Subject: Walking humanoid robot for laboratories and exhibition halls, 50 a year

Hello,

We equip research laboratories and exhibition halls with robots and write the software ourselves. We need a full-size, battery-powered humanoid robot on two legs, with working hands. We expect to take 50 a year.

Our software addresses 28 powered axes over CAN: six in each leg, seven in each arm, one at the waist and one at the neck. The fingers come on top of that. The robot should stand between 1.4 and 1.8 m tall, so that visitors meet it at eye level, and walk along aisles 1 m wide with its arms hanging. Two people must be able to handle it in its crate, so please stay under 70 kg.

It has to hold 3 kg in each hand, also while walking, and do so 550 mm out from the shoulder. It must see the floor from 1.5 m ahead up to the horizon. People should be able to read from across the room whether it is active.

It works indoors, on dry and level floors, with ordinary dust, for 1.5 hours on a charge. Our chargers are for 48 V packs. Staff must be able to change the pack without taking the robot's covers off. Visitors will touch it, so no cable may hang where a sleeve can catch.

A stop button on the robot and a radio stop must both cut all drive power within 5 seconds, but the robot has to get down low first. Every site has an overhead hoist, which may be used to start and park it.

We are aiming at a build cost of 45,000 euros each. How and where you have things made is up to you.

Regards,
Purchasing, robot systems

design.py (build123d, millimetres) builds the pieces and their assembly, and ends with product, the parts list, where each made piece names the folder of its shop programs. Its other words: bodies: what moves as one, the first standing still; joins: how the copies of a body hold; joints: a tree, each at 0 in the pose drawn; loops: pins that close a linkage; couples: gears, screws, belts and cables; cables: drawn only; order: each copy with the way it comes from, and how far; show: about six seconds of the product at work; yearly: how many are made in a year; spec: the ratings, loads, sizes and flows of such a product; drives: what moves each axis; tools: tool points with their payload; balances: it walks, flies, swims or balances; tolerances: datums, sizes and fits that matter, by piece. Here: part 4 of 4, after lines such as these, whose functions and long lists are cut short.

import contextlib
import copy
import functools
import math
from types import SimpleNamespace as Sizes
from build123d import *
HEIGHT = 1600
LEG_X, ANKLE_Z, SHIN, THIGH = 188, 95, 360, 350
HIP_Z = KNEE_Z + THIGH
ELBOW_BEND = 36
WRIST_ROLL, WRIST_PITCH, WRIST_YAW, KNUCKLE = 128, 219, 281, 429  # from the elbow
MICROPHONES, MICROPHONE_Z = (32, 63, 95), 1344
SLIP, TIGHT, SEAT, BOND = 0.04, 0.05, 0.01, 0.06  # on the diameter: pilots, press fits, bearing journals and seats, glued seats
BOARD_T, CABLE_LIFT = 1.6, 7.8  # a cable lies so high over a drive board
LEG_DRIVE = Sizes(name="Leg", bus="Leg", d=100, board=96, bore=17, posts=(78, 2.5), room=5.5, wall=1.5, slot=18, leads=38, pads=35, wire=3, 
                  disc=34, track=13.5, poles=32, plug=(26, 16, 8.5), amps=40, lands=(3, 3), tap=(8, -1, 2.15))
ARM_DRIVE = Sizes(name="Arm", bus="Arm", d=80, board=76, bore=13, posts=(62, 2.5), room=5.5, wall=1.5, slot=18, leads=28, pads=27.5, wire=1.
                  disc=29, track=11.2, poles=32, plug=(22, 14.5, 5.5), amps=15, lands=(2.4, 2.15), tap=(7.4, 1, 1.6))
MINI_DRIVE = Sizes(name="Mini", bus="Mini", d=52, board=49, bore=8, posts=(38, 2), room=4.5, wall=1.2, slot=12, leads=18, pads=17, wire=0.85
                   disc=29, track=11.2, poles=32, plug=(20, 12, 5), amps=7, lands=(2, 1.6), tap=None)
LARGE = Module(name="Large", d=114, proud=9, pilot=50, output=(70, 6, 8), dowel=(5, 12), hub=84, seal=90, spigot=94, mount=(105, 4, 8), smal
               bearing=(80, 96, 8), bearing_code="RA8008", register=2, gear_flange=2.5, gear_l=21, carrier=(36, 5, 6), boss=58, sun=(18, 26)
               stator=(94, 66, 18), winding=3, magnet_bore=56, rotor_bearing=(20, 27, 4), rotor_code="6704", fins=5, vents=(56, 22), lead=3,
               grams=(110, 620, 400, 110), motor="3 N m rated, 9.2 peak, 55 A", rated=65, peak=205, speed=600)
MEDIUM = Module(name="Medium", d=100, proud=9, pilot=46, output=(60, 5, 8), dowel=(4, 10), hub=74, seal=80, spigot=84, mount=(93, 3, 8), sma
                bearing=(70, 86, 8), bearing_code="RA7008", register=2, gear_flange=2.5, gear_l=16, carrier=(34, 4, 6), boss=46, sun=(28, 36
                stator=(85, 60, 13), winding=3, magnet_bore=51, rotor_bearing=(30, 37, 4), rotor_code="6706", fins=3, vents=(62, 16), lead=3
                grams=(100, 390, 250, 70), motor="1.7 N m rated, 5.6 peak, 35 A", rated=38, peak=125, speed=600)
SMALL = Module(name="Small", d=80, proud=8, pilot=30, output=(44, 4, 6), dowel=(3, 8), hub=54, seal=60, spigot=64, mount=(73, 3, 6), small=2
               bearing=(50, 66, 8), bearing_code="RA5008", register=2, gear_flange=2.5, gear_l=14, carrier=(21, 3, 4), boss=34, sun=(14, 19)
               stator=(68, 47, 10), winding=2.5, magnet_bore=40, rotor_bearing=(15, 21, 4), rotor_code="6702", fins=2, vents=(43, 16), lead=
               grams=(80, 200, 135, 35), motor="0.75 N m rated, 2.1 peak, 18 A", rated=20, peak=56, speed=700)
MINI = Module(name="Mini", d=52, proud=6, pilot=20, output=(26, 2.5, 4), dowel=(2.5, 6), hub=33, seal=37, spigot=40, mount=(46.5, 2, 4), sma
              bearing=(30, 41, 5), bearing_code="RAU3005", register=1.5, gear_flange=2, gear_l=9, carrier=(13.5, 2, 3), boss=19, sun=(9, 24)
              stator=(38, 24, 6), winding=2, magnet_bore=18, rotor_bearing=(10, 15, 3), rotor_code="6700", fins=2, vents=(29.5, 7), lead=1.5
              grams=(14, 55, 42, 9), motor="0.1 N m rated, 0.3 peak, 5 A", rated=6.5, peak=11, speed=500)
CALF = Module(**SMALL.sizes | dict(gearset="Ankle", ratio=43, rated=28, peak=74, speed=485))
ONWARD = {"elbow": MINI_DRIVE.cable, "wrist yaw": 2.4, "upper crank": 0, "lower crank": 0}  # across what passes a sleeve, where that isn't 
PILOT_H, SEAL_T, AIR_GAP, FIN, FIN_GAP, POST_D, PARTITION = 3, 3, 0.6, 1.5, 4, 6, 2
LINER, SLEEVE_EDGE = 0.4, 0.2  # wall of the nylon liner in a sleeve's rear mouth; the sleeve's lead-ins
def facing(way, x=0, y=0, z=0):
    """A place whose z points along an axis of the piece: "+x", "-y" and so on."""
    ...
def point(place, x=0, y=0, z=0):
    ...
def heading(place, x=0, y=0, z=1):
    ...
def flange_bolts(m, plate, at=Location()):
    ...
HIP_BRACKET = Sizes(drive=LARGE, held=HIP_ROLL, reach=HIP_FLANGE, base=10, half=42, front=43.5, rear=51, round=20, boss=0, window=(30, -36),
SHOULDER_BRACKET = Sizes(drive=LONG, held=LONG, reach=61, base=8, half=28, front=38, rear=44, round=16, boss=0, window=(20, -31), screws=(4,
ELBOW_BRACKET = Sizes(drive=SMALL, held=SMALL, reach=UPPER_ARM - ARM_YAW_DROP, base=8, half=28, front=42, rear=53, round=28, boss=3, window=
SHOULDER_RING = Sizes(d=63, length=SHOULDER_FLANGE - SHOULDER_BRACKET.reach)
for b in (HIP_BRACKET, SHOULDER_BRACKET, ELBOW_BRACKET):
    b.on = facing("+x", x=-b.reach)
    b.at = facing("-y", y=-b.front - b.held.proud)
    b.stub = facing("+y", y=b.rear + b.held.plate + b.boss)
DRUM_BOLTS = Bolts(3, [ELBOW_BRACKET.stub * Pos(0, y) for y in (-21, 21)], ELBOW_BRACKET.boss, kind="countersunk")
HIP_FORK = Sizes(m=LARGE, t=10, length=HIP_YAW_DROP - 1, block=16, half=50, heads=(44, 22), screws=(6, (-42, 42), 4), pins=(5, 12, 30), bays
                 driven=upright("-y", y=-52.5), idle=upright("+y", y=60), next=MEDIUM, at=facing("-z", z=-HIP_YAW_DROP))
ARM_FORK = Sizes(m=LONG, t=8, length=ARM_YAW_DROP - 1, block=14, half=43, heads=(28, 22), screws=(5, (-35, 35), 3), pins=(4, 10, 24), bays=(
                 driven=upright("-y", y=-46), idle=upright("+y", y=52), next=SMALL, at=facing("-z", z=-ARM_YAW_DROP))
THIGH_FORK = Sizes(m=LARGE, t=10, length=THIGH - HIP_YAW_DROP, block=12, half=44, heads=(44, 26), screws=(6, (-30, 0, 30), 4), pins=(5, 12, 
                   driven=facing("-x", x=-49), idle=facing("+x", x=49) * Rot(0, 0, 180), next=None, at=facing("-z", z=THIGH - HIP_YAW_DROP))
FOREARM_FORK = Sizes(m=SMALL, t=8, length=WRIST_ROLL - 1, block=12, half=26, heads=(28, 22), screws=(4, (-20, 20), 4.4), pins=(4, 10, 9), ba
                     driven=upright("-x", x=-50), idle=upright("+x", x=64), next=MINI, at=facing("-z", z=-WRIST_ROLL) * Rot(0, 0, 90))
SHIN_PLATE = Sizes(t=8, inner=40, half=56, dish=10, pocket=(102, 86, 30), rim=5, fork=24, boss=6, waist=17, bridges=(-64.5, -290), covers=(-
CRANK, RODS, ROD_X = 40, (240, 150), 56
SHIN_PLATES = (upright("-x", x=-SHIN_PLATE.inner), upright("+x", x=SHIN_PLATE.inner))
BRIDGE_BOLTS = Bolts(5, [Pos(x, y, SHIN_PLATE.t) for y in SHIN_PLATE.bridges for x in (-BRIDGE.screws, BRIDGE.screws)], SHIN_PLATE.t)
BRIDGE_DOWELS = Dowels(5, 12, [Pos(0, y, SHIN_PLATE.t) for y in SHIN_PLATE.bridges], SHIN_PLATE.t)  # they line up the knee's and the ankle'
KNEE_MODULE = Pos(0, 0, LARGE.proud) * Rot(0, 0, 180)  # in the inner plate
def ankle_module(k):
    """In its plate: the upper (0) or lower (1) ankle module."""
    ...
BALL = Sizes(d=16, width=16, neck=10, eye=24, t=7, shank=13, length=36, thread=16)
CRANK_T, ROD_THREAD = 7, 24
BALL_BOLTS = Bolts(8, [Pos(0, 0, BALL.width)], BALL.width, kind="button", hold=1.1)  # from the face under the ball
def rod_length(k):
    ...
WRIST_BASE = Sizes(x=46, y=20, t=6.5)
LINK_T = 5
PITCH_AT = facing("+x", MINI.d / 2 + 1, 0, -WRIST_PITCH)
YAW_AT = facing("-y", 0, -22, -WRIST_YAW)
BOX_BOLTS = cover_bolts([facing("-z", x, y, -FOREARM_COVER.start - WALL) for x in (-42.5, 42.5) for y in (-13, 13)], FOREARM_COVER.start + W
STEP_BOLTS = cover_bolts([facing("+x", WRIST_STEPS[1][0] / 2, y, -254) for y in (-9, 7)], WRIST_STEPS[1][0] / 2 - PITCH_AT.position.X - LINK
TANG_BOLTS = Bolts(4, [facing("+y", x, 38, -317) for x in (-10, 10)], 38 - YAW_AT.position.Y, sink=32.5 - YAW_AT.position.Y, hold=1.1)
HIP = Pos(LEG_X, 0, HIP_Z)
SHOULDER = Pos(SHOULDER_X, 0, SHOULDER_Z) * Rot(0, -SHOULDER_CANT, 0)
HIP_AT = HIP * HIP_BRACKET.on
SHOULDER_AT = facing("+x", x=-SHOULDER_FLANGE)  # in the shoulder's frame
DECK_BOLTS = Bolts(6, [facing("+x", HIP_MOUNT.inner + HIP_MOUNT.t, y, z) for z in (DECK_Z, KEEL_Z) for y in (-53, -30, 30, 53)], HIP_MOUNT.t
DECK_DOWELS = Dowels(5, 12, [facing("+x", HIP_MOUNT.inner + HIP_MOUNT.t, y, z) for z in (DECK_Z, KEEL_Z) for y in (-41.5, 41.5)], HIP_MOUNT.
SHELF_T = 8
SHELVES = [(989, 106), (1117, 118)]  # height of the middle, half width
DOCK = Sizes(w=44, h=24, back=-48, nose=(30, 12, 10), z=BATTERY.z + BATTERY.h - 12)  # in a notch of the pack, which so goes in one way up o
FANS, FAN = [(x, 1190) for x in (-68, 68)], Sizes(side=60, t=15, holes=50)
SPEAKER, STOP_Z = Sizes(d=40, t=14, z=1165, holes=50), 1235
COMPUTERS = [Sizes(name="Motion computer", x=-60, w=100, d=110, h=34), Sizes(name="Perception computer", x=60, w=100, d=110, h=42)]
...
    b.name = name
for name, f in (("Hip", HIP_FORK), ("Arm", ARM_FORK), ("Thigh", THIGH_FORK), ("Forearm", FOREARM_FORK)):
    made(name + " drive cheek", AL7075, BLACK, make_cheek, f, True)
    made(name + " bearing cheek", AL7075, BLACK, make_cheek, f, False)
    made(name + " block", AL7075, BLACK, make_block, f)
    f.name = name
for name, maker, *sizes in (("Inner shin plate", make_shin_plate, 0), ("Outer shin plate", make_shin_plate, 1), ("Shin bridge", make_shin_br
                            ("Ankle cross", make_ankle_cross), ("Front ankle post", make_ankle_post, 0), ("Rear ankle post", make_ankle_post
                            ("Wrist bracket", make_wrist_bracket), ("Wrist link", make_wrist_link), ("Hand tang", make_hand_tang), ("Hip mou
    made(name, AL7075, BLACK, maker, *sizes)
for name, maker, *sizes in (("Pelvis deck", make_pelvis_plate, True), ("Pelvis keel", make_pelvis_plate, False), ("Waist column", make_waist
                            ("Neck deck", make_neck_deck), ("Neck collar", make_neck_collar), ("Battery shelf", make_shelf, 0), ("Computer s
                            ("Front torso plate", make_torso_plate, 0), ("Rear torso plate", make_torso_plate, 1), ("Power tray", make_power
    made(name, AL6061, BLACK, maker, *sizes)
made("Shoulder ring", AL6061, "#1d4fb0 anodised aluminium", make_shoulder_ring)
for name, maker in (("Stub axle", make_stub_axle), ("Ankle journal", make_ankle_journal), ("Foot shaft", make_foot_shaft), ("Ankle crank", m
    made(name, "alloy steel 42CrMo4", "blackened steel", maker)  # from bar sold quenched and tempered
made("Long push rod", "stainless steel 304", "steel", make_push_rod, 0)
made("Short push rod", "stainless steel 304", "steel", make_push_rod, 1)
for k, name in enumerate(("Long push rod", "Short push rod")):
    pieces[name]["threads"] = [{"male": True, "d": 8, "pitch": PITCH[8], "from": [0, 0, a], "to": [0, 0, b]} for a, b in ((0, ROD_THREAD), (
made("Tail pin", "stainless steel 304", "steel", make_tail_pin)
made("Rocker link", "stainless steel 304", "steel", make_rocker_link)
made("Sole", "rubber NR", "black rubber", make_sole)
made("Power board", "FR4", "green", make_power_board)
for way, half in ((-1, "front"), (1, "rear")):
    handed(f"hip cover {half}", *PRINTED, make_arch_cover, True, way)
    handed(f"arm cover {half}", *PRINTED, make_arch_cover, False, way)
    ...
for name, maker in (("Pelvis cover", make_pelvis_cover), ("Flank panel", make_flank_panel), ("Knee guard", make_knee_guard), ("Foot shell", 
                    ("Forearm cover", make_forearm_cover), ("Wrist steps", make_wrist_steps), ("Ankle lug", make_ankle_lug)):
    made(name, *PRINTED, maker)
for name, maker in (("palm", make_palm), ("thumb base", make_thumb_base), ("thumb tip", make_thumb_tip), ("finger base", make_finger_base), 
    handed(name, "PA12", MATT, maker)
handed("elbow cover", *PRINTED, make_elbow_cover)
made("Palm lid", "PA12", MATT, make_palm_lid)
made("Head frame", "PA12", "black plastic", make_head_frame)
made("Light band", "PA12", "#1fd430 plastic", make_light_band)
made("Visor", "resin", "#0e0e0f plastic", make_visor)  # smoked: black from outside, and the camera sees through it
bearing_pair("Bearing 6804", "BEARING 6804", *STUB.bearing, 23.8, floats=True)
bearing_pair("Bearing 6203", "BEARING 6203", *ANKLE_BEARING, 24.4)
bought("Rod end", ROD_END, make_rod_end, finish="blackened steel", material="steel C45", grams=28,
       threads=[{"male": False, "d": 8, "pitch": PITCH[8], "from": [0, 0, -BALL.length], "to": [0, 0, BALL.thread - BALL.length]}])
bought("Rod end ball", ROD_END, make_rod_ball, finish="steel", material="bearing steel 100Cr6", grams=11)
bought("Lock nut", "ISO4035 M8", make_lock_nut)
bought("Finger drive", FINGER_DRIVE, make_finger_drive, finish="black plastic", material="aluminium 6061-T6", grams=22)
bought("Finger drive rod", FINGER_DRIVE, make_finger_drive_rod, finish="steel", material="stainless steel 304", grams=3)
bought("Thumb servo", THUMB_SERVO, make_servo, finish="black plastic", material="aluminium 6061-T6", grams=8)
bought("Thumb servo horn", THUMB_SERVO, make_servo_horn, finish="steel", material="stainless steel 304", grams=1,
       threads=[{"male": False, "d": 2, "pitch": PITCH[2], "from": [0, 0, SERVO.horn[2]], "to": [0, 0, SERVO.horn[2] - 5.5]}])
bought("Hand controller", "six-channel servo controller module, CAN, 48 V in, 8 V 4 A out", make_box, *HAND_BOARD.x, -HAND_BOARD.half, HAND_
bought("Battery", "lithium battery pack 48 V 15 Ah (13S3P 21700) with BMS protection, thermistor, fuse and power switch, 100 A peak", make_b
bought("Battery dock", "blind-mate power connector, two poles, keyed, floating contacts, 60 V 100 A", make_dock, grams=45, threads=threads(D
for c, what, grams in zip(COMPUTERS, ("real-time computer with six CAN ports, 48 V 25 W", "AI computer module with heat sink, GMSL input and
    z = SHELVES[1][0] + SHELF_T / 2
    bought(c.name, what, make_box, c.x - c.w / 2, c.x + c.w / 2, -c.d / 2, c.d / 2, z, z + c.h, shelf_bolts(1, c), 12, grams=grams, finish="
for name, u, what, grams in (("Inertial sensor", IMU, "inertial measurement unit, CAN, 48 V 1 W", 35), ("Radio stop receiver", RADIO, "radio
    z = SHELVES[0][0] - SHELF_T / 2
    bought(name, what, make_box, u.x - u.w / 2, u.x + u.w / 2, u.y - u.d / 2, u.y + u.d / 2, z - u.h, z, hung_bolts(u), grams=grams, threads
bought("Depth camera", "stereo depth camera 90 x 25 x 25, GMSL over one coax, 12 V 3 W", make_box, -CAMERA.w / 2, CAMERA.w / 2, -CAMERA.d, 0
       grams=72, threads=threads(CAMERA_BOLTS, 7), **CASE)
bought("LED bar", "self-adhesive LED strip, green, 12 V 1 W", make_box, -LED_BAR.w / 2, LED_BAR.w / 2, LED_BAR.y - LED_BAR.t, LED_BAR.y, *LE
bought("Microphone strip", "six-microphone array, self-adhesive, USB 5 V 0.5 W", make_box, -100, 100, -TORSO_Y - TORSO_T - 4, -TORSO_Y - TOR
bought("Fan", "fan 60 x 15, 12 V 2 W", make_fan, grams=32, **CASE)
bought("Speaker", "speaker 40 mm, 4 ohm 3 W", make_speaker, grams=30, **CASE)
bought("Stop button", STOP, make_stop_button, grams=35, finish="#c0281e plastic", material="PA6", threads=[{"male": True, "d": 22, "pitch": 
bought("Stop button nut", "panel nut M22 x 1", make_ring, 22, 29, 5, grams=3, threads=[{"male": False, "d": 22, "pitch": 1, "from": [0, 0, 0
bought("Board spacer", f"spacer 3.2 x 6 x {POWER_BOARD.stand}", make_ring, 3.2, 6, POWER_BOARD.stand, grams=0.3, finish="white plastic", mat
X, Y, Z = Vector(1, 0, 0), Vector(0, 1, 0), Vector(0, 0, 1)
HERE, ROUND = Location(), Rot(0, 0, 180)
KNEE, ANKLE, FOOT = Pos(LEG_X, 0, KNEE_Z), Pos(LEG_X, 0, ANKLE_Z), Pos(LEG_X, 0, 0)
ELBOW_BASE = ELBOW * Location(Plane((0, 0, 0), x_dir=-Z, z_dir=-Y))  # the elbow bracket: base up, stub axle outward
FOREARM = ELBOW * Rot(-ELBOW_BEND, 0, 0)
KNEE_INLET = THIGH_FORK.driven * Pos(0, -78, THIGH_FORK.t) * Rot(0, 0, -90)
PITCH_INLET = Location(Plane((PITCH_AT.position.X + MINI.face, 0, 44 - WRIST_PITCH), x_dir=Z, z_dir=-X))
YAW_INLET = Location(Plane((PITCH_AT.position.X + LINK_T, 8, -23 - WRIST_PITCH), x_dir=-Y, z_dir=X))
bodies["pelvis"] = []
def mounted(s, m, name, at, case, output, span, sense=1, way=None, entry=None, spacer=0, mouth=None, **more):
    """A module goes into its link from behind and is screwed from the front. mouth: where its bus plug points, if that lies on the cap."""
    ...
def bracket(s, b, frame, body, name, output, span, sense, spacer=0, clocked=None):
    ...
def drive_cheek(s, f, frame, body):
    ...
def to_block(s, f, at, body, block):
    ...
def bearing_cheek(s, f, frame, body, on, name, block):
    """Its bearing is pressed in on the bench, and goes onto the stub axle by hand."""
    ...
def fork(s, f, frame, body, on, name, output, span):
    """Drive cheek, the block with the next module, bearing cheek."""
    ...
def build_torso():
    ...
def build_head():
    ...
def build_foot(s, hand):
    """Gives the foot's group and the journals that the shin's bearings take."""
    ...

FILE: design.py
def build_shin(s, hand):
    shin, thigh, foot = hand + " shin", hand + " thigh", hand + " foot"
    plates, motors = [KNEE * p for p in SHIN_PLATES], [f"{hand} {which} crank" for which in ("upper", "lower")]
    foot_group, journals = build_foot(s, hand)

    def fill(k):
        plate = s.fit(("Inner", "Outer")[k] + " shin plate", plates[k], shin)
        inner, _ = s.bearing("Bearing 6203", plates[k] * Pos(0, -SHIN, -SHIN_PLATE.boss), (hand + " ankle cross", None), (shin, plate), -heading(plates[k]))
        joins.append([inner, journals[k], "press"])
        mounted(s, CALF, motors[k], plates[k] * ankle_module(k), shin, motors[k], [-48, 48], 2 * k - 1, mouth=Y)
        return plate

    with aside(hand + " outer shin plate") as outer:
        plate = fill(1)
        stub = s.fit("Stub axle", plates[1] * Pos(0, 0, SHIN_PLATE.t), shin, X, 20)
        joins.append([stub, plate, "press"])
    with aside(shin) as group:
        fill(0)
        mounted(s, LARGE, hand + " knee", plates[0] * KNEE_MODULE, shin, thigh, [0, 120], -1, upturned=True)
        bridges = s.bring([s.put("Shin bridge", KNEE * Pos(0, 0, z), shin) for z in SHIN_PLATE.bridges], X, 90)
        s.pin(BRIDGE_DOWELS, plates[0], shin, bridges)
        s.screw(BRIDGE_BOLTS, plates[0], shin)
        s.bring(foot_group, X, 30)
        s.bring(outer, X, 90)
        s.pin(BRIDGE_DOWELS, plates[1], shin, bridges)
        s.screw(BRIDGE_BOLTS, plates[1], shin)
        for k, way in enumerate((-1, 1)):
            at, rod = plates[k] * ankle_module(k), motors[k].replace("crank", "rod")
            at *= Rot(0, 0, 180 * (heading(at, 1, 0, 0).Y < 0))
            s.fit("Ankle crank", at, motors[k], X * way, 20, even="y")
            s.screw(flange_bolts(SMALL, CRANK_T), at, motors[k])
            low = ANKLE * Pos(way * ROD_X, CRANK, 0)
            ends = [(low * Pos(0, 0, RODS[k]), motors[k]), (low * Rot(180, 0, 0), foot)]
            with aside(rod) as linkage:
                s.fit(("Long", "Short")[k] + " push rod", low * Pos(0, 0, (RODS[k] - rod_length(k)) / 2), rod)
                for end, body in ends:
                    s.fit("Lock nut", end * Pos(0, 0, -BALL.length - 4) * Rot(0, 0, 90), rod, heading(end), 25)
                    s.bring([s.put("Rod end", end, rod), s.put("Rod end ball", end * facing("+x"), body)], heading(end), 25)
            s.bring(linkage, X * way, 30)
            for end, body in ends:
                s.screw(BALL_BOLTS, facing("+x" if way > 0 else "-x", *(end.position - X * way * BALL.width / 2)), body)
            s.joint(rod, motors[k], rod, ends[0][0].position, Z, kind="ball")
            loops.append({"between": [rod, foot], "type": "ball", "at": xyz(s.vector(low.position)), "axis": [1, 0, 0]})
    return group


def build_leg(s, hand):
    hip, upper, thigh, shin = (f"{hand} {link}" for link in ("hip", "upper thigh", "thigh", "shin"))
    with aside(hand + " hip mount") as group:
        s.fit("Hip mount", HERE, "pelvis", even="y")
        mounted(s, LARGE, hand + " hip pitch", HIP_AT, "pelvis", hip, [-30, 120], -1, mouth=Y)
    s.bring(group, X, 70)
    if s is AS_IS:
        s.fit("Pelvis keel", HERE, "pelvis", -Z, 30)
    s.pin(DECK_DOWELS, HERE, "pelvis", ["Pelvis deck-1"] * 2 + ["Pelvis keel-1"] * 2)
    s.screw(DECK_BOLTS, HERE, "pelvis")
    bracket(s, HIP_BRACKET, HIP, hip, hand + " hip roll", upper, [-16, 35], 1)  # inward, the hip's cover meets the pelvis at 17
    fork(s, HIP_FORK, HIP, upper, hip, hand + " hip yaw", thigh, [-80, 80])
    f = THIGH_FORK
    block = s.fit("Thigh block", KNEE, thigh, -Z, 20, even="y")
    s.screw(flange_bolts(MEDIUM, f.block), KNEE * f.at, thigh)
    cheek = drive_cheek(s, f, KNEE, thigh)
    to_block(s, f, KNEE * f.driven, thigh, block)
    s.inlet(hand + " knee", LEG_DRIVE, KNEE * KNEE_INLET, thigh, cheek)
    s.bring(build_shin(s, hand), X, 30)
    s.screw(flange_bolts(LARGE, f.t), KNEE * f.driven, thigh)
    bearing_cheek(s, f, KNEE, thigh, shin, hand + " knee", block)
    for name, frame, body, sets in (("Shin", KNEE, shin, shin_bolts), ("thigh", KNEE, thigh, thigh_cover_bolts), ("hip", HIP, upper, lambda way: [arch_bolts(HIP_FORK, way)])):
        for way, half in ((-1, "front"), (1, "rear")):
            cover = s.put(f"{name} cover {half}", frame, body)
            if body == shin and way < 0:
                with aside(hand + " shin front") as group:
                    joins.append([s.bring(cover), s.fit("Knee guard", frame, body, Z, 20), "glue"])
                cover = group
            s.bring(cover, [Z * 25, Y * way * 90] if body == thigh else Y * way, 90)
            for bolts in sets(way):
                s.screw(bolts, frame, body)


def build_hand(s, hand):
    frame, body = FOREARM, hand + " hand"
    back, inward, down = heading(frame, 0, 1, 0), heading(frame, -1, 0, 0), heading(frame, 0, 0, -1)
    pin = lambda size, at, x, y, z, link: s.put(dowel(*size), at * facing("+y", x, y, z), link)
    with aside(body) as group:
        palm = s.fit("palm", frame, body)
        joins.append([s.fit("Hand controller", frame, body, [inward * 27, down * 18, inward * 40], even="y"), palm, "glue"])
        for finger, y in zip(("index", "middle", "ring", "little"), FINGER_Y):
            name, at = f"{hand} {finger}", frame * knuckle(y)
            base, tip, link, case, rod = (f"{name} {part}" for part in ("finger", "tip", "link", "drive case", "drive"))
            joint = at * Pos(-FINGER.length, 0, 0)
            drive = s.bring([s.put(part, at * Pos(-FINGER.crank, 0, 0), link) for part, link in (("Finger drive", case), ("Finger drive rod", rod))], inward, 40)
            drives.append({"joint": rod, "by": drive, "rated": 50, "peak": 70, "speed": 18, "brake": False})
            with aside(base) as linkage:
                end = s.fit("fingertip", joint, tip)
                slope = math.degrees(math.atan2(ANCHOR[1] - TIP_PIN[1], FINGER.length))
                s.fit("Rocker link", joint * facing("-y", TIP_PIN[0], ROCKER_Y[1], TIP_PIN[1]) * Rot(0, 0, slope), link, -inward, 20, even="y")
                joins.append([s.bring(pin((2, 10), joint, TIP_PIN[0], -5, TIP_PIN[1], tip), back, 15), end, "glue"])
                first = s.fit("finger base", at, base, -inward, 100)
                joins.append([s.bring(pin((3, 16), joint, 0, -7.2, 0, base), back, 20), first, "glue"])
            s.bring(linkage, down, 40)
            pins = s.bring([pin((3, 16), at, 0, -7.2, 0, base), pin((2, 10), at, ANCHOR[0], -5, ANCHOR[1], body), pin((2, 6), at, DRIVE_PIN[0], 2.4, DRIVE_PIN[1], rod)], back, 20)
            joins.extend([one, seat, "glue"] for one, seat in zip(pins, (first, palm, drive[1])))
            s.joint(case, body, case, point(at, -FINGER.crank, 0, ACTUATOR.tail), -back)
            s.joint(rod, case, rod, point(at, DRIVE_PIN[0], sum(EYE_Y) / 2, ACTUATOR.z[0] + 8), down, [0, round(2 * DRIVE_PIN[1], 1)], "slide")
            s.joint(base, body, base, at.position, -back, [0, FINGER.swing])
            s.joint(tip, base, tip, joint.position, -back, [0, FINGER.swing])
            s.joint(link, tip, link, point(joint, TIP_PIN[0], 0.5, TIP_PIN[1]), -back)
            loops.append({"between": [link, body], "at": xyz(s.vector(point(at, ANCHOR[0], 0.5, ANCHOR[1]))), "axis": xyz(s.vector(back))})
            loops.append({"between": [base, rod], "at": xyz(s.vector(point(at, DRIVE_PIN[0], 7, DRIVE_PIN[1]))), "axis": xyz(s.vector(back))})
        joins.append([s.fit("Tail pin", frame * knuckle(0) * facing("+y", -FINGER.crank, -36.5, ACTUATOR.tail), body, back, 80), palm, "glue"])
        s.fit("Palm lid", frame, body, inward, 14, even="y")
        s.screw(LID_BOLTS, frame, body)
        links = [body, hand + " thumb base", hand + " thumb tip"]
        for k, name in ((1, "thumb tip"), (0, "thumb base")):
            at = frame * SERVO_AT[k]
            with aside(links[k + 1]) as thumb:
                piece = s.fit(name, frame, links[k + 1])
                servo = s.bring([s.put("Thumb servo", at, links[k + 1], "y"), s.put("Thumb servo horn", at * HORN_TURN[k], links[k])], heading(at), 25)
                joins.append([servo[0], piece, "glue"])
                if not k:
                    s.bring("@" + links[2], down, 30)
                    s.screw(HORN_BOLTS[1], frame, links[1])
                    joins.append([s.fit(dowel(3, 10), frame * THUMB_PINS[1], links[1], inward, 14), piece, "glue"])
            s.joint(links[k + 1], links[k], links[k + 1], at.position, -heading(at), [0, THUMB.swings[k]])
            drives.append({"joint": links[k + 1], "by": servo, "rated": 0.2, "peak": 0.5, "speed": 400, "brake": False})
        s.bring(thumb, -back, 30)
        s.screw(HORN_BOLTS[0], frame, body)
        joins.append([s.fit(dowel(3, 10), frame * THUMB_PINS[0], body, down, 14), palm, "glue"])
    s.bring(group, down, 70)
    s.screw(TANG_BOLTS, frame, body)
    tools.append({"on": palm, "at": xyz(s.vector(point(frame, -31, 0, -385))), "payload_kg": 3})


def build_arm(s, hand):
    shoulder, upper, elbow, forearm, wrist, link, palm = (f"{hand} {name}" for name in ("shoulder", "upper arm", "elbow link", "forearm", "wrist", "wrist link", "hand"))
    # The ranges are each joint's own: the controller keeps the arm off the chest and the thigh
    s.fit("Shoulder ring", SHOULDER * SHOULDER_AT, shoulder, heading(SHOULDER * SHOULDER_AT), 30)
    bracket(s, SHOULDER_BRACKET, SHOULDER, shoulder, hand + " shoulder roll", upper, [-10, 130], 1, SHOULDER_RING.length)
    fork(s, ARM_FORK, SHOULDER, upper, shoulder, hand + " arm yaw", elbow, [-90, 90])
    for way, half in ((-1, "front"), (1, "rear")):
        s.fit(f"arm cover {half}", SHOULDER, upper, Y * way, 80)
        s.screw(arch_bolts(ARM_FORK, way), SHOULDER, upper)
    bracket(s, ELBOW_BRACKET, ELBOW_BASE, elbow, hand + " elbow", forearm, [-ELBOW_BEND, 120 - ELBOW_BEND], 1, clocked=FOREARM * FOREARM_FORK.driven)
    s.fit("Elbow drum", ELBOW_BASE, elbow, heading(ELBOW_BASE, 0, 1, 0), 125, even="z")
    s.screw(DRUM_BOLTS, ELBOW_BASE, elbow)
    fork(s, FOREARM_FORK, FOREARM, forearm, elbow, hand + " wrist roll", wrist, [-90, 90])
    down = heading(FOREARM, 0, 0, -1)
    s.fit("elbow cover", FOREARM, forearm, down, 190)
    for bolts in elbow_bolts():
        s.screw(bolts, FOREARM, forearm)
    frame, t = s.place(FOREARM), AS_IS  # the wrist is not handed
    down = s.vector(down)
    piece = t.fit("Wrist bracket", frame, wrist, down, 20)
    t.screw(flange_bolts(MINI, WRIST_BASE.t), frame * FOREARM_FORK.at, wrist)
    t.inlet(hand + " wrist pitch", MINI_DRIVE, frame * PITCH_INLET, wrist, piece)
    mounted(t, MINI, hand + " wrist pitch", frame * PITCH_AT, wrist, link, [-45, 45], -1, entry=-Y * 150)
    piece = t.fit("Wrist link", frame, link, heading(frame * PITCH_AT), 20)
    t.screw(flange_bolts(MINI, LINK_T), frame * PITCH_AT, link)
    t.inlet(hand + " wrist yaw", MINI_DRIVE, frame * YAW_INLET, link, piece)
    mounted(t, MINI, hand + " wrist yaw", frame * YAW_AT, link, palm, [-45, 45], s.sign)
    t.fit("Forearm cover", frame, wrist, down, 180)
    t.screw(BOX_BOLTS, frame, wrist)
    t.fit("Wrist steps", frame, link, down, 100)
    t.screw(STEP_BOLTS, frame, link)
    t.fit("Hand tang", frame, palm, [heading(frame * YAW_AT) * (PILOT_H + 0.5), down * 60])
    t.screw(flange_bolts(MINI, LINK_T), frame * YAW_AT, palm)
    build_hand(s, hand)


build_torso()
build_head()
for side, hand in ((AS_IS, "left"), (MIRRORED, "right")):
    build_leg(side, hand)
for turn in (HERE, ROUND):
    AS_IS.fit("Pelvis cover", turn, "pelvis", heading(turn, 0, -1, 0), 100)
    AS_IS.screw(pelvis_bolts(-1), turn, "pelvis")
for side, hand in ((AS_IS, "left"), (MIRRORED, "right")):
    build_arm(side, hand)
AS_IS.fit("Battery", HERE, "torso", Y, 200)
AS_IS.screw(BATTERY_BOLTS, HERE, "torso")


# ---------------------------------------------------------------- Cables
# A bus lead is two ETFE power cores and a CAN pair in a thin braid: 3 mm2 down to the knee, 1.2 mm2 in the arms and shins, 0.6 mm2 in the forearms and the neck.
# It is laid in with slack for its joint's twist, and drawn as one taut round cable
# Each module leaves its bench tested, with both leads soldered flat into its board, one threaded through its sleeve, and their plugs on; on the robot, plugs are only mated.
# Cable ties hold the leads to the caps and the frame's ribs, and the last board of each bus has its terminator bridged; neither is drawn
BEND = 3.15  # radius, in diameters
SERVO_LEAD, THERMISTOR_LEAD = 1.6, 1  # three cores (supply, ground, signal); two cores


def lay(d, *stops, finish="black rubber"):
    """A cable from corner to corner, each (body, point), with round bends."""
    through = [(*stops[0], (stops[1][1] - stops[0][1]).normalized())]
    for (_, a), (body, b), (_, c) in zip(stops, stops[1:], stops[2:]):
        u, v = (b - a).normalized(), (c - b).normalized()
        half = math.radians(u.get_angle(v)) / 2
        run = BEND * d * math.tan(half)
        middle = [(body, b + (v - u).normalized() * BEND * d * (1 / math.cos(half) - 1), (u + v).normalized())] if half > 0.4 else []
        through += [(body, b - u * run, u), *middle, (body, b + v * run, v)] if half > 0.06 else [(body, b, (u + v).normalized())]
    through.append((*stops[-1], (stops[-1][1] - stops[-2][1]).normalized()))
    cables.append({"d": d, "finish": finish, "through": [[body, xyz(at), xyz(way)] for body, at, way in through]})


def twin(d, apart, *stops):
    """A red and a black lead side by side, parted along a direction."""
    for way, finish in ((-1, "red rubber"), (1, "black rubber")):
        lay(d, *((body, at + apart * (way * 0.53 * d)) for body, at in stops), finish=finish)


def way_of(s, frame, body, *corners):
    return [(body, s.vector(point(frame, *corner))) for corner in corners]


def pads(name, side=1):
    """Where a bus lead leaves a drive board, in one of the cap's two notches."""
    u = units[name]
    return u.case, point(u.at, 0, side * u.m.drive.leads, u.m.board_z - BOARD_T - CABLE_LIFT)


def inlet(name, *beyond):
    """Points in line with a module's bus plug, so far in front of its mouth, or behind its tail if negative."""
    p = inlets[name]
    return [(p.body, point(p.at, x + p.length * (x >= 0), 0, p.z)) for x in beyond]


def mouth(name, run):
    return inlet(name, run, 0)


def tail(name):
    p = inlets[name]
    return p.body, point(p.at, 0, 0, p.z)


def bore(name, lane=0):
    """Through a module's sleeve from the rear; the cable twists between the two points."""
    u = units[name]
    return [(u.case, point(u.at, lane, 0, u.m.stack_z + 3)), (u.output, point(u.at, lane, 0, u.m.bearing_z - 4))]


def onward(name, d):
    """From a board's second pads, along the cap's channel and through the sleeve."""
    u = units[name]
    play = min(5, (0.85 if d > 5 else 0.7) * (u.m.drive.sleeve[1] - 2 * LINER - d))
    return [pads(name, -1), (u.case, point(u.at, 0, play, u.m.board_z - BOARD_T - CABLE_LIFT)), *bore(name)]


def in_torso(*corners):
    return way_of(AS_IS, HERE, "torso", *corners)


def plug(name):
    x, z = POWER_PLUGS[name]
    return "torso", point(POWER_AT, x, z, BOARD_T + 6.4)


def wire_leg(s, hand):
    d, thin, name = LEG_DRIVE.cable, ARM_DRIVE.cable, lambda part: f"{hand} {part}"
    torso, shin, lane = lambda *corners: way_of(s, HERE, "torso", *corners), lambda *corners: way_of(s, KNEE, name("shin"), *corners), d / 2 + 0.05
    lay(d, plug(name("leg")), *torso((50, -59, 1175), (88, -59, 1125), (88, -59, 972), (lane, 0, 972)), *bore("waist", lane * s.sign),
        *way_of(s, HERE, "pelvis", (lane, 0, HIP_Z - 5), (15, 53, HIP_Z - 5)), *mouth(name("hip pitch"), 19))
    lay(d, *onward(name("hip pitch"), d), *way_of(s, HIP, name("hip"), (-60, 0, 0)), *mouth(name("hip roll"), 24))
    lay(d, *onward(name("hip roll"), d), *way_of(s, HIP, name("upper thigh"), (0, -69, 0), (0, -69, -65), (37, 2, -65)), *mouth(name("hip yaw"), 18))
    lay(d, *onward(name("hip yaw"), d), *way_of(s, KNEE, name("thigh"), (0, 0, 138)), *mouth(name("knee"), 28))
    lay(d, tail(name("knee")), *inlet(name("knee"), -14), *way_of(s, KNEE, name("thigh"), (-71, 0, 0)), *onward(name("knee"), d)[::-1])
    lay(thin, *shin((36, -4, -LEG_DRIVE.leads), (36, 4, -54.5), (35, 46, -54.5)), *mouth(name("upper crank"), 16))
    lay(thin, pads(name("upper crank"), -1), *shin((37, 12, -148), (36, 52, -150)), *mouth(name("lower crank"), 22))


def wire_arm(s, hand):
    d, thin, name = ARM_DRIVE.cable, MINI_DRIVE.cable, lambda part: f"{hand} {part}"
    lay(d, plug(name("arm")), *way_of(s, HERE, "torso", (62, 45, 1255)), *mouth(name("shoulder pitch"), 15))
    lay(d, *onward(name("shoulder pitch"), d), *way_of(s, SHOULDER, name("shoulder"), (-44, 0, 0)), *mouth(name("shoulder roll"), 14))
    lay(d, *onward(name("shoulder roll"), d), *way_of(s, SHOULDER, name("upper arm"), (0, -58.8, 0), (0, -58.8, -70), (31, 6, -70)), *mouth(name("arm yaw"), 14))
    lay(d, *onward(name("arm yaw"), d), *way_of(s, ELBOW_BASE, name("elbow link"), (-44, 0, 0)), *mouth(name("elbow"), 13.5))
    lay(thin, *onward(name("elbow"), thin), *way_of(s, FOREARM, name("forearm"), (-65, 0, 0), (-65, 0, -54), (10, 25, -54)), *mouth(name("wrist roll"), 10))
    wrist, link = (functools.partial(way_of, AS_IS, s.place(FOREARM), name(body)) for body in ("wrist", "wrist link"))
    lay(thin, *onward(name("wrist roll"), thin), *wrist((0, 0, -136)), *mouth(name("wrist pitch"), 6))
    lay(thin, tail(name("wrist pitch")), *inlet(name("wrist pitch"), -11), *wrist((-27.4, 0, -186)), pads(name("wrist pitch")))
    lay(thin, *onward(name("wrist pitch"), thin), *link((42, 0, -WRIST_PITCH), (42, -26, -222)), *mouth(name("wrist yaw"), 14))
    lay(thin, tail(name("wrist yaw")), *inlet(name("wrist yaw"), -20.5), *link((0, 28.5, -242), (0, 28.5, MINI_DRIVE.leads - WRIST_YAW)))
    palm = lambda *corners, body="hand": way_of(s, FOREARM, name(body), *corners)
    board, z, low = HAND_BOARD.x[0], -339, -THUMB.lead
    lay(ONWARD["wrist yaw"], *onward(name("wrist yaw"), ONWARD["wrist yaw"]), *palm((0, -28.8, -WRIST_YAW), (0, -28.8, -331), (0, -9, -332), (board, -7, -332)))
    for y in FINGER_Y:
        y = math.copysign(min(abs(y), 23), y)
        lay(SERVO_LEAD, *palm((board, 0.6 * y, z), (FINGER.x - FINGER.crank, y, z), (FINGER.x - FINGER.crank, y, ACTUATOR.z[1] - KNUCKLE)))
    base, tip = (functools.partial(palm, body="thumb " + part) for part in ("base", "tip"))
    lay(SERVO_LEAD, *palm((board, -18, z - 4), (-14, -18, z - 4), (-14, -28, low + 1)), *base((-13, -42.5, low + 1), (6, -43, low + 1), (6, -46, -358), (THUMB.hinge[0] + SERVO.x[1], -46, -358)))
    lay(SERVO_LEAD, *palm((board, -15, z - 4), (-16, -15, z - 4), (-15, -28, low - 1)), *base((-13, -42.5, low - 1), (-1, -43, low - 1)), *tip((-1, THUMB_Y, -386), (-1, THUMB_Y, -400), (THUMB.x[1] - SERVO.h, THUMB_Y, -406)))

def wire_torso():
    motion, sight = (SHELVES[1][0] + SHELF_T / 2 + c.h for c in COMPUTERS)
    head = lambda *corners: way_of(AS_IS, HERE, "head", *corners)
    lay(8, *in_torso((0, -59, DOCK.z + DOCK.h / 2)), plug("battery"), finish="orange rubber")
    lay(LEG_DRIVE.cable, plug("waist"), *in_torso((-27, -65.5, 1178), (-88, -65.5, 1125), (-88, -65.5, 962), (0, -65.5, 962)), pads("waist"))
    lay(MINI_DRIVE.cable, plug("neck"), *in_torso((-14, 10, 1276)), pads("neck"))
    lay(5, plug("motion computer"), *in_torso((-36, -30, 1228), (-36, -30, motion)))
    lay(4, plug("perception computer"), *in_torso((27, -59, 1185), (40, -40, sight)))
    lay(4, *in_torso((-30, 25, motion), (-30, 25, 1185), (30, 25, 1185), (30, 25, sight)), finish="blue rubber")
    lay(2.6, *in_torso((20, 0, sight), (20, 0, 1240), (1, 0, 1270)), *bore("neck", 1), *head((1, 0, 1380), *(point(CAMERA_AT, 0, -CAMERA.d / 2, z) for z in (-40, -CAMERA.h / 2))))
    led, low, top = LED_BAR.y - LED_BAR.t / 2, *LED_BAR.z
    twin(1, Vector(0.3, 0.95, 0), plug("light"), *in_torso((-1.4, 0, 1276)), *bore("neck", -1.4), *head((-1.4, 0, 1385), (-LED_BAR.x, led, low - 16), (-LED_BAR.x, led, low)))
    twin(1, Y, *head((-LED_BAR.x, led, top), (-LED_BAR.x + 8, led, top + 14), (LED_BAR.x - 8, led, top + 14), (LED_BAR.x, led, top)))
    lay(2.5, *in_torso((29, -82, MICROPHONE_Z - 12), (29, -82, 1303), (29, -30, 1303), (29, -30, sight)))
    for (x, z), name in zip(FANS, ("right fan", "left fan")):
        lay(2.5, *in_torso((0.75 * x, 84, z + FAN.side / 2), (0.75 * x, 84, 1242), (0.65 * x, -30, 1242)), plug(name))
    lay(2.5, *in_torso((0, 86, SPEAKER.z + SPEAKER.d / 2), (0, 86, 1202), (30, 45, 1202), (30, 45, sight)))
    lay(3, *in_torso((0, BACK_Y - 30, STOP_Z)), plug("stop"))
    lay(2.5, *in_torso((-IMU.w / 2, -45, 979), (-88, -40, 979), (-88, -40, SHELVES[1][0] + SHELF_T / 2)))
    lay(2.5, *in_torso((RADIO.w / 2, 40, 976), (88, 40, 976), (88, 40, 1005), (96, -65.5, 1060), (96, -65.5, 1180)), plug("radio"))


for name, u in units.items():  # each motor's three phases and its thermistor, through the vents of its end shield
    for d, spot, finish in (*((u.m.lead, terminal, "red rubber") for terminal in u.m.terminals), (THERMISTOR_LEAD, u.m.thermistor, "white rubber")):
        lay(d, *((u.case, point(u.at, *spot, z)) for z in (u.m.shield_z + 1, u.m.board_z)), finish=finish)
    if name in inlets and not name.endswith(("knee", "wrist pitch", "wrist yaw")):  # from the board to the plug on the cap
        c = u.m.drive
        lay(c.cable, (u.case, point(inlets[name].at, 4 - c.slot, 0, c.cable / 2 - c.room - c.wall)), tail(name))
wire_torso()
for side, hand in ((AS_IS, "left"), (MIRRORED, "right")):
    wire_leg(side, hand)
    wire_arm(side, hand)

LEG_AXES = ("hip pitch", "hip roll", "hip yaw", "knee", "upper crank", "lower crank")
ARM_AXES = ("shoulder pitch", "shoulder roll", "arm yaw", "elbow", "wrist roll", "wrist pitch", "wrist yaw")
HAND_AXES = ("index drive", "middle drive", "ring drive", "little drive", "thumb base", "thumb tip")
STAND, STEP, SIDE_STEP = (0, 0, 0, 0, 0, 0), (35, 0, 0, 65, -30, -30), (22, 14, 25, 44, -32, -12)
HANG, FORE, BACK = (0, 0, 0, 0, 0, 0, 0), (28, 4, 0, 15, 0, 0, 0), (-18, 6, 0, 0, 0, 0, 0)
REACH, CARRY, WAVE = (62, 8, 12, -10, 25, 15, -20), (35, 8, 12, 40, -30, -15, 15), (70, 70, -50, 50, 60, 25, 0)
FIST, OPEN, GRASP = (0, 0, 0, 0, 0, 0), (16, 16, 16, 16, 70, 50), (7, 7, 7, 7, 130, 60)


def pose(seconds, legs=(STAND, STAND), arms=(HANG, HANG), hands=(FIST, FIST), waist=0, neck=0):
    move = {f"{hand} {axis}": angle for axes, pair in ((LEG_AXES, legs), (ARM_AXES, arms), (HAND_AXES, hands)) for hand, angles in zip(("left", "right"), pair) for axis, angle in zip(axes, angles)}
    return {"move": move | {"waist": waist, "neck": neck}, "seconds": seconds}


if __name__ == "__main__":
    assembly = Compound(children=[
        *copies("Large ring gear"),  # Large ring gear
        *copies("Large planet carrier"),  # Large planet carrier
        *copies("Large sun gear"),  # Large sun gear
        *copies("Medium ring gear"),  # Medium ring gear
        *copies("Medium planet carrier"),  # Medium planet carrier
        *copies("Medium eccentric"),  # Medium eccentric
        *copies("Small ring gear"),  # Small ring gear
        *copies("Small planet carrier"),  # Small planet carrier
        *copies("Small eccentric"),  # Small eccentric
        *copies("Long ring gear"),  # Long ring gear
        *copies("Long planet carrier"),  # Long planet carrier
        *copies("Long eccentric"),  # Long eccentric
        *copies("Mini circular spline"),  # Mini circular spline
        *copies("Mini flexspline"),  # Mini flexspline
        *copies("Mini wave generator"),  # Mini wave generator
        *copies("Hip roll ring gear"),  # Hip roll ring gear
        *copies("Hip roll planet carrier"),  # Hip roll planet carrier
        *copies("Hip roll eccentric"),  # Hip roll eccentric
        *copies("Ankle ring gear"),  # Ankle ring gear
        *copies("Ankle planet carrier"),  # Ankle planet carrier
        *copies("Ankle eccentric"),  # Ankle eccentric
        *copies("Large housing"),  # Large housing
        *copies("Large rotor shaft"),  # Large rotor shaft
        *copies("Large cable sleeve"),  # Large cable sleeve
        *copies("Large output flange"),  # Large output flange
        *copies("Large bearing ring"),  # Large bearing ring
        *copies("Large end shield"),  # Large end shield
        *copies("Leg drive board"),  # Leg drive board
        *copies("Leg module cap"),  # Leg module cap
        *copies("Large output bearing inner"),  # Large output bearing inner
        *copies("Large output bearing outer"),  # Large output bearing outer
        *copies("Large lip seal"),  # Large lip seal
        *copies("Bearing 6704 inner"),  # Bearing 6704 inner
        *copies("Bearing 6704 outer"),  # Bearing 6704 outer
        *copies("Large stator"),  # Large stator
        *copies("Large magnet rotor"),  # Large magnet rotor
        *copies("Leg rotor encoder ring"),  # Leg rotor encoder ring
        *copies("Leg output encoder ring"),  # Leg output encoder ring
        *copies("Leg wave washer"),  # Leg wave washer
        *copies("Leg sleeve bush"),  # Leg sleeve bush
        *copies("Leg sleeve liner"),  # Leg sleeve liner
        *copies("Leg bus plug"),  # Leg bus plug
        *copies("Medium housing"),  # Medium housing
        *copies("Medium rotor shaft"),  # Medium rotor shaft
        *copies("Medium cable sleeve"),  # Medium cable sleeve
        *copies("Medium output flange"),  # Medium output flange
        *copies("Medium bearing ring"),  # Medium bearing ring
        *copies("Medium end shield"),  # Medium end shield
        *copies("Yaw drive board"),  # Yaw drive board
        *copies("Yaw module cap"),  # Yaw module cap
        *copies("Medium output bearing inner"),  # Medium output bearing inner
        *copies("Medium output bearing outer"),  # Medium output bearing outer
        *copies("Medium lip seal"),  # Medium lip seal
        *copies("Bearing 6706 inner"),  # Bearing 6706 inner
        *copies("Bearing 6706 outer"),  # Bearing 6706 outer
        *copies("Medium stator"),  # Medium stator
        *copies("Medium magnet rotor"),  # Medium magnet rotor
        *copies("Yaw rotor encoder ring"),  # Yaw rotor encoder ring
        *copies("Yaw output encoder ring"),  # Yaw output encoder ring
        *copies("Yaw wave washer"),  # Yaw wave washer
        *copies("Yaw sleeve bush"),  # Yaw sleeve bush
        *copies("Yaw sleeve liner"),  # Yaw sleeve liner
        *copies("Small housing"),  # Small housing
        *copies("Small rotor shaft"),  # Small rotor shaft
        *copies("Small cable sleeve"),  # Small cable sleeve
        *copies("Small output flange"),  # Small output flange
        *copies("Small bearing ring"),  # Small bearing ring
        *copies("Small end shield"),  # Small end shield
        *copies("Arm drive board"),  # Arm drive board
        *copies("Arm module cap"),  # Arm module cap
        *copies("Small output bearing inner"),  # Small output bearing inner
        *copies("Small output bearing outer"),  # Small output bearing outer
        *copies("Small lip seal"),  # Small lip seal
        *copies("Bearing 6702 inner"),  # Bearing 6702 inner
        *copies("Bearing 6702 outer"),  # Bearing 6702 outer
        *copies("Small stator"),  # Small stator
        *copies("Small magnet rotor"),  # Small magnet rotor
        *copies("Arm rotor encoder ring"),  # Arm rotor encoder ring
        *copies("Arm output encoder ring"),  # Arm output encoder ring
        *copies("Arm wave washer"),  # Arm wave washer
        *copies("Arm sleeve bush"),  # Arm sleeve bush
        *copies("Arm sleeve liner"),  # Arm sleeve liner
        *copies("Arm bus plug"),  # Arm bus plug
        *copies("Long housing"),  # Long housing
        *copies("Long rotor shaft"),  # Long rotor shaft
        *copies("Long cable sleeve"),  # Long cable sleeve
        *copies("Long stator"),  # Long stator
        *copies("Long magnet rotor"),  # Long magnet rotor
        *copies("Mini housing"),  # Mini housing
        *copies("Mini rotor shaft"),  # Mini rotor shaft
        *copies("Mini cable sleeve"),  # Mini cable sleeve
        *copies("Mini output flange"),  # Mini output flange
        *copies("Mini bearing ring"),  # Mini bearing ring
        *copies("Mini end shield"),  # Mini end shield
        *copies("Mini drive board"),  # Mini drive board
        *copies("Mini module cap"),  # Mini module cap
        *copies("Mini output bearing inner"),  # Mini output bearing inner
        *copies("Mini output bearing outer"),  # Mini output bearing outer
        *copies("Mini lip seal"),  # Mini lip seal
        *copies("Bearing 6700 inner"),  # Bearing 6700 inner
        *copies("Bearing 6700 outer"),  # Bearing 6700 outer
        *copies("Mini stator"),  # Mini stator
        *copies("Mini magnet rotor"),  # Mini magnet rotor
        *copies("Mini rotor encoder ring"),  # Mini rotor encoder ring
        *copies("Mini output encoder ring"),  # Mini output encoder ring
        *copies("Mini wave washer"),  # Mini wave washer
        *copies("Mini sleeve bush"),  # Mini sleeve bush
        *copies("Mini sleeve liner"),  # Mini sleeve liner
        *copies("Mini bus plug"),  # Mini bus plug
        *copies("Hip bracket"),  # Hip bracket
        *copies("Hip rear cheek"),  # Hip rear cheek
        *copies("Shoulder bracket"),  # Shoulder bracket
        *copies("Shoulder rear cheek"),  # Shoulder rear cheek
        *copies("Elbow bracket"),  # Elbow bracket
        *copies("Hip drive cheek"),  # Hip drive cheek
        *copies("Hip bearing cheek"),  # Hip bearing cheek
        *copies("Hip block"),  # Hip block
        *copies("Arm drive cheek"),  # Arm drive cheek
        *copies("Arm bearing cheek"),  # Arm bearing cheek
        *copies("Arm block"),  # Arm block
        *copies("Thigh drive cheek"),  # Thigh drive cheek
        *copies("Thigh bearing cheek"),  # Thigh bearing cheek
        *copies("Thigh block"),  # Thigh block
        *copies("Forearm drive cheek"),  # Forearm drive cheek
        *copies("Forearm bearing cheek"),  # Forearm bearing cheek
        *copies("Forearm block"),  # Forearm block
        *copies("Inner shin plate"),  # Inner shin plate
        *copies("Outer shin plate"),  # Outer shin plate
        *copies("Shin bridge"),  # Shin bridge
        *copies("Ankle cross"),  # Ankle cross
        *copies("Front ankle post"),  # Front ankle post
        *copies("Rear ankle post"),  # Rear ankle post
        *copies("Foot plate"),  # Foot plate
        *copies("Wrist bracket"),  # Wrist bracket
        *copies("Wrist link"),  # Wrist link
        *copies("Hand tang"),  # Hand tang
        *copies("Hip mount"),  # Hip mount
        *copies("Pelvis deck"),  # Pelvis deck
        *copies("Pelvis keel"),  # Pelvis keel
        *copies("Waist column"),  # Waist column
        *copies("Shoulder housing"),  # Shoulder housing
        *copies("Neck deck"),  # Neck deck
        *copies("Neck collar"),  # Neck collar
        *copies("Battery shelf"),  # Battery shelf
        *copies("Computer shelf"),  # Computer shelf
        *copies("Front torso plate"),  # Front torso plate
        *copies("Rear torso plate"),  # Rear torso plate
        *copies("Power tray"),  # Power tray
        *copies("Shoulder ring"),  # Shoulder ring
        *copies("Stub axle"),  # Stub axle
        *copies("Ankle journal"),  # Ankle journal
        *copies("Foot shaft"),  # Foot shaft
        *copies("Ankle crank"),  # Ankle crank
        *copies("Long push rod"),  # Long push rod
        *copies("Short push rod"),  # Short push rod
        *copies("Tail pin"),  # Tail pin
        *copies("Rocker link"),  # Rocker link
        *copies("Sole"),  # Sole
        *copies("Power board"),  # Power board
        *copies("Left hip cover front"),  # Left hip cover front
        *copies("Right hip cover front"),  # Right hip cover front
        *copies("Left arm cover front"),  # Left arm cover front
        *copies("Right arm cover front"),  # Right arm cover front
        *copies("Left thigh cover front"),  # Left thigh cover front
        *copies("Right thigh cover front"),  # Right thigh cover front
        *copies("Shin cover front"),  # Shin cover front
        *copies("Chest cover front"),  # Chest cover front
        *copies("Chest yoke front"),  # Chest yoke front
        *copies("Helmet front"),  # Helmet front
        *copies("Left hip cover rear"),  # Left hip cover rear
        *copies("Right hip cover rear"),  # Right hip cover rear
        *copies("Left arm cover rear"),  # Left arm cover rear
        *copies("Right arm cover rear"),  # Right arm cover rear
        *copies("Left thigh cover rear"),  # Left thigh cover rear
        *copies("Right thigh cover rear"),  # Right thigh cover rear
        *copies("Shin cover rear"),  # Shin cover rear
        *copies("Chest cover rear"),  # Chest cover rear
        *copies("Chest yoke rear"),  # Chest yoke rear
        *copies("Helmet rear"),  # Helmet rear
        *copies("Pelvis cover"),  # Pelvis cover
        *copies("Flank panel"),  # Flank panel
        *copies("Knee guard"),  # Knee guard
        *copies("Foot shell"),  # Foot shell
        *copies("Elbow drum"),  # Elbow drum
        *copies("Forearm cover"),  # Forearm cover
        *copies("Wrist steps"),  # Wrist steps
        *copies("Ankle lug"),  # Ankle lug
        *copies("Left palm"),  # Left palm
        *copies("Right palm"),  # Right palm
        *copies("Left thumb base"),  # Left thumb base
        *copies("Right thumb base"),  # Right thumb base
        *copies("Left thumb tip"),  # Left thumb tip
        *copies("Right thumb tip"),  # Right thumb tip
        *copies("Left finger base"),  # Left finger base
        *copies("Right finger base"),  # Right finger base
        *copies("Left fingertip"),  # Left fingertip
        *copies("Right fingertip"),  # Right fingertip
        *copies("Left elbow cover"),  # Left elbow cover
        *copies("Right elbow cover"),  # Right elbow cover
        *copies("Palm lid"),  # Palm lid
        *copies("Head frame"),  # Head frame
        *copies("Light band"),  # Light band
        *copies("Visor"),  # Visor
        *copies("Bearing 6804 inner"),  # Bearing 6804 inner
        *copies("Bearing 6804 outer"),  # Bearing 6804 outer
        *copies("Bearing 6203 inner"),  # Bearing 6203 inner
        *copies("Bearing 6203 outer"),  # Bearing 6203 outer
        *copies("Rod end"),  # Rod end
        *copies("Rod end ball"),  # Rod end ball
        *copies("Lock nut"),  # Lock nut
        *copies("Finger drive"),  # Finger drive
        *copies("Finger drive rod"),  # Finger drive rod
        *copies("Thumb servo"),  # Thumb servo
        *copies("Thumb servo horn"),  # Thumb servo horn
        *copies("Hand controller"),  # Hand controller
        *copies("Battery"),  # Battery
        *copies("Battery dock"),  # Battery dock
        *copies("Motion computer"),  # Motion computer
        *copies("Perception computer"),  # Perception computer
        *copies("Inertial sensor"),  # Inertial sensor
        *copies("Radio stop receiver"),  # Radio stop receiver
        *copies("Depth camera"),  # Depth camera
        *copies("LED bar"),  # LED bar
        *copies("Microphone strip"),  # Microphone strip
        *copies("Fan"),  # Fan
        *copies("Speaker"),  # Speaker
        *copies("Stop button"),  # Stop button
        *copies("Stop button nut"),  # Stop button nut
        *copies("Board spacer"),  # Board spacer
        *copies("Cap screw M2.5x8"),  # Cap screw M2.5x8
        *copies("Pin 4x10"),  # Pin 4x10
        *copies("Cap screw M4x10"),  # Cap screw M4x10
        *copies("Pin 4x24"),  # Pin 4x24
        *copies("Cap screw M2.5x16"),  # Cap screw M2.5x16
        *copies("Cable bush 20 x 19"),  # Cable bush 20 x 19
        *copies("Cap screw M3x25"),  # Cap screw M3x25
        *copies("Cap screw M5x16"),  # Cap screw M5x16
        *copies("Cap screw M3x20"),  # Cap screw M3x20
        *copies("Cap screw M3x10"),  # Cap screw M3x10
        *copies("Cap screw M1.6x5"),  # Cap screw M1.6x5
        *copies("Pin 2.5x6"),  # Pin 2.5x6
        *copies("Cap screw M2x8"),  # Cap screw M2x8
        *copies("Pin 2.5x16"),  # Pin 2.5x16
        *copies("Cap screw M1.6x12"),  # Cap screw M1.6x12
        *copies("Cable bush 5 x 4.6"),  # Cable bush 5 x 4.6
        *copies("Cap screw M2x16"),  # Cap screw M2x16
        *copies("Pin 3x8"),  # Pin 3x8
        *copies("Pin 3x24"),  # Pin 3x24
        *copies("Pin 3x28"),  # Pin 3x28
        *copies("Cable grommet 8 x 4"),  # Cable grommet 8 x 4
        *copies("Cap screw M6x16"),  # Cap screw M6x16
        *copies("Cap screw M4x12"),  # Cap screw M4x12
        *copies("Cap screw M4x20"),  # Cap screw M4x20
        *copies("Cap screw M3x8"),  # Cap screw M3x8
        *copies("Cap screw M4x8"),  # Cap screw M4x8
        *copies("Countersunk screw M3x8"),  # Countersunk screw M3x8
        *copies("Tapping screw 2.9x9.5"),  # Tapping screw 2.9x9.5
        *copies("Tapping screw 2.9x16"),  # Tapping screw 2.9x16
        *copies("Pin 5x12"),  # Pin 5x12
        *copies("Cap screw M5x10"),  # Cap screw M5x10
        *copies("Pin 5x24"),  # Pin 5x24
        *copies("Cap screw M3x16"),  # Cap screw M3x16
        *copies("Cable grommet 12 x 5.5"),  # Cable grommet 12 x 5.5
        *copies("Cap screw M4x25"),  # Cap screw M4x25
        *copies("Cap screw M6x12"),  # Cap screw M6x12
        *copies("Cable grommet 20 x 5.5"),  # Cable grommet 20 x 5.5
        *copies("Tapping screw 2.9x13"),  # Tapping screw 2.9x13
        *copies("Cap screw M5x20"),  # Cap screw M5x20
        *copies("Cap screw M5x12"),  # Cap screw M5x12
        *copies("Button screw M8x25"),  # Button screw M8x25
        *copies("Cap screw M4x30"),  # Cap screw M4x30
        *copies("Cable grommet 8 x 3"),  # Cable grommet 8 x 3
        *copies("Cable grommet 5 x 3"),  # Cable grommet 5 x 3
        *copies("Countersunk screw M3x10"),  # Countersunk screw M3x10
        *copies("Cap screw M2.5x10"),  # Cap screw M2.5x10
        *copies("Cap screw M2.5x6"),  # Cap screw M2.5x6
        *copies("Cable grommet 5 x 2.4"),  # Cable grommet 5 x 2.4
        *copies("Pin 2x10"),  # Pin 2x10
        *copies("Pin 3x16"),  # Pin 3x16
        *copies("Pin 2x6"),  # Pin 2x6
        *copies("Cap screw M2x5"),  # Cap screw M2x5
        *copies("Pin 3x10"),  # Pin 3x10
    ])

product = {
    "name": "Full-size bipedal humanoid robot",
    "yearly": 50,
    "pieces": pieces, "bodies": bodies, "joins": joins, "joints": joints, "couples": couples, "loops": loops,
    "drives": drives, "tools": tools, "order": order,
    # The shoulder's two long dowels stand in the flange and pass through the ring, beside the pilot
    "tolerances": {"Small output flange": true_places(SMALL, SMALL.pilot - SLIP), "Shoulder ring": true_places(SMALL, SMALL.pilot, 1)},
    # Battery, 48 V 15 Ah, 100 A peak: through the keyed dock and the orange lead to the power board, where the logic rail branches off ahead of the 80 A main fuse.
    # Motor rail, 48 V, behind that fuse and two solid-state contactors in series: blade fuses of 40 A for each leg, 15 A for the waist, 10 A for each arm and 5 A for the neck.
    #   Each branch is one bus (two power cores, CAN pair) from drive board to drive board through the hollow shafts, with a plug before each module:
    #   hip pitch, roll, yaw, knee (plugs of 40 A), the knee board's 15 A fuse, upper and lower ankle (plugs of 15 A);
    #   shoulder pitch, roll, arm yaw, elbow (15 A), the elbow board's 6.3 A fuse, wrist roll, pitch, yaw (7 A), hand controller.
    #   A joint's peak torque and top speed don't come together: the controller holds every fuse to five eighths of its rating, and to five quarters for a second.
    #   That is 25 and 50 A for a leg, and 50 and 100 A for all drives together, of which the legs are served first.
    #   Each drive board feeds its own motor by three red leads, reads its winding's thermistor by the white one, and both encoder discs with sensors of its own. No module has a brake.
    #   Hand controller, 8 V 4 A: a three-core lead (supply, ground, signal) to each of the four finger drives and the two thumb servos.
    # Logic rail, 48 V 3 A, on with the battery's switch: radio receiver, motion computer (its cable also carries the six CAN pairs and the stop signals) and perception computer; the blue lead joins the computers.
    #   Motion computer: inertial sensor. Perception computer: microphones and speaker (5 V USB), depth camera (12 V over its coax, whose MMCX plugs pass the neck's sleeve).
    # Auxiliary rail, 12 V 1 A, from the power board's converter: two fans, the two LED bars, and the stop loop.
    # Plugs on the power board: JST VH for the computers' 48 V, JST PH for the 12 V loads (four poles for the radio), JST XH for the stop button.
    # Stop loop: the stop button and the radio receiver's contact in series. When either opens, the motion computer is told at once and crouches the robot;
    #   the contactors drop out after two and three seconds, each on a timer of its own, and cut all drives. The computer reads the voltage behind each, and won't start with one stuck.
    #   When the loop closes, the second contactor follows the first after 0.2 s, and charges the drives' capacitors with 4 A.
    # Low charge: at 5%, judged by the voltage behind the contactors, the motion computer crouches the robot and switches the drives off.
    "cables": cables,
    "balances": True,  # it stands only under power, and is started and parked on a hoist
    "show": [pose(0.7, (STEP, STAND), (BACK, FORE), waist=8), pose(0.8, (STAND, STEP), (FORE, BACK), waist=-8), pose(0.7, (SIDE_STEP, STAND), (FORE, FORE), neck=25),
             pose(1, (STAND, STAND), (REACH, REACH), (OPEN, OPEN)), pose(0.6, arms=(REACH, REACH), hands=(GRASP, GRASP)),
             pose(0.9, arms=(CARRY, CARRY), hands=(GRASP, GRASP), waist=-40, neck=-30), pose(1, (STAND, SIDE_STEP), (WAVE, CARRY), (OPEN, GRASP), 15, 35), pose(1)],
    "spec": {"size": [820, None, HEIGHT], "grams": 55000, "volts": 48, "watts": 450, "run_hours": 1.5,
             "loads": [{"on": tool["on"], "newtons": 10 * tool["payload_kg"], "way": [0, 0, -1], "at": tool["at"]} for tool in tools]},
}
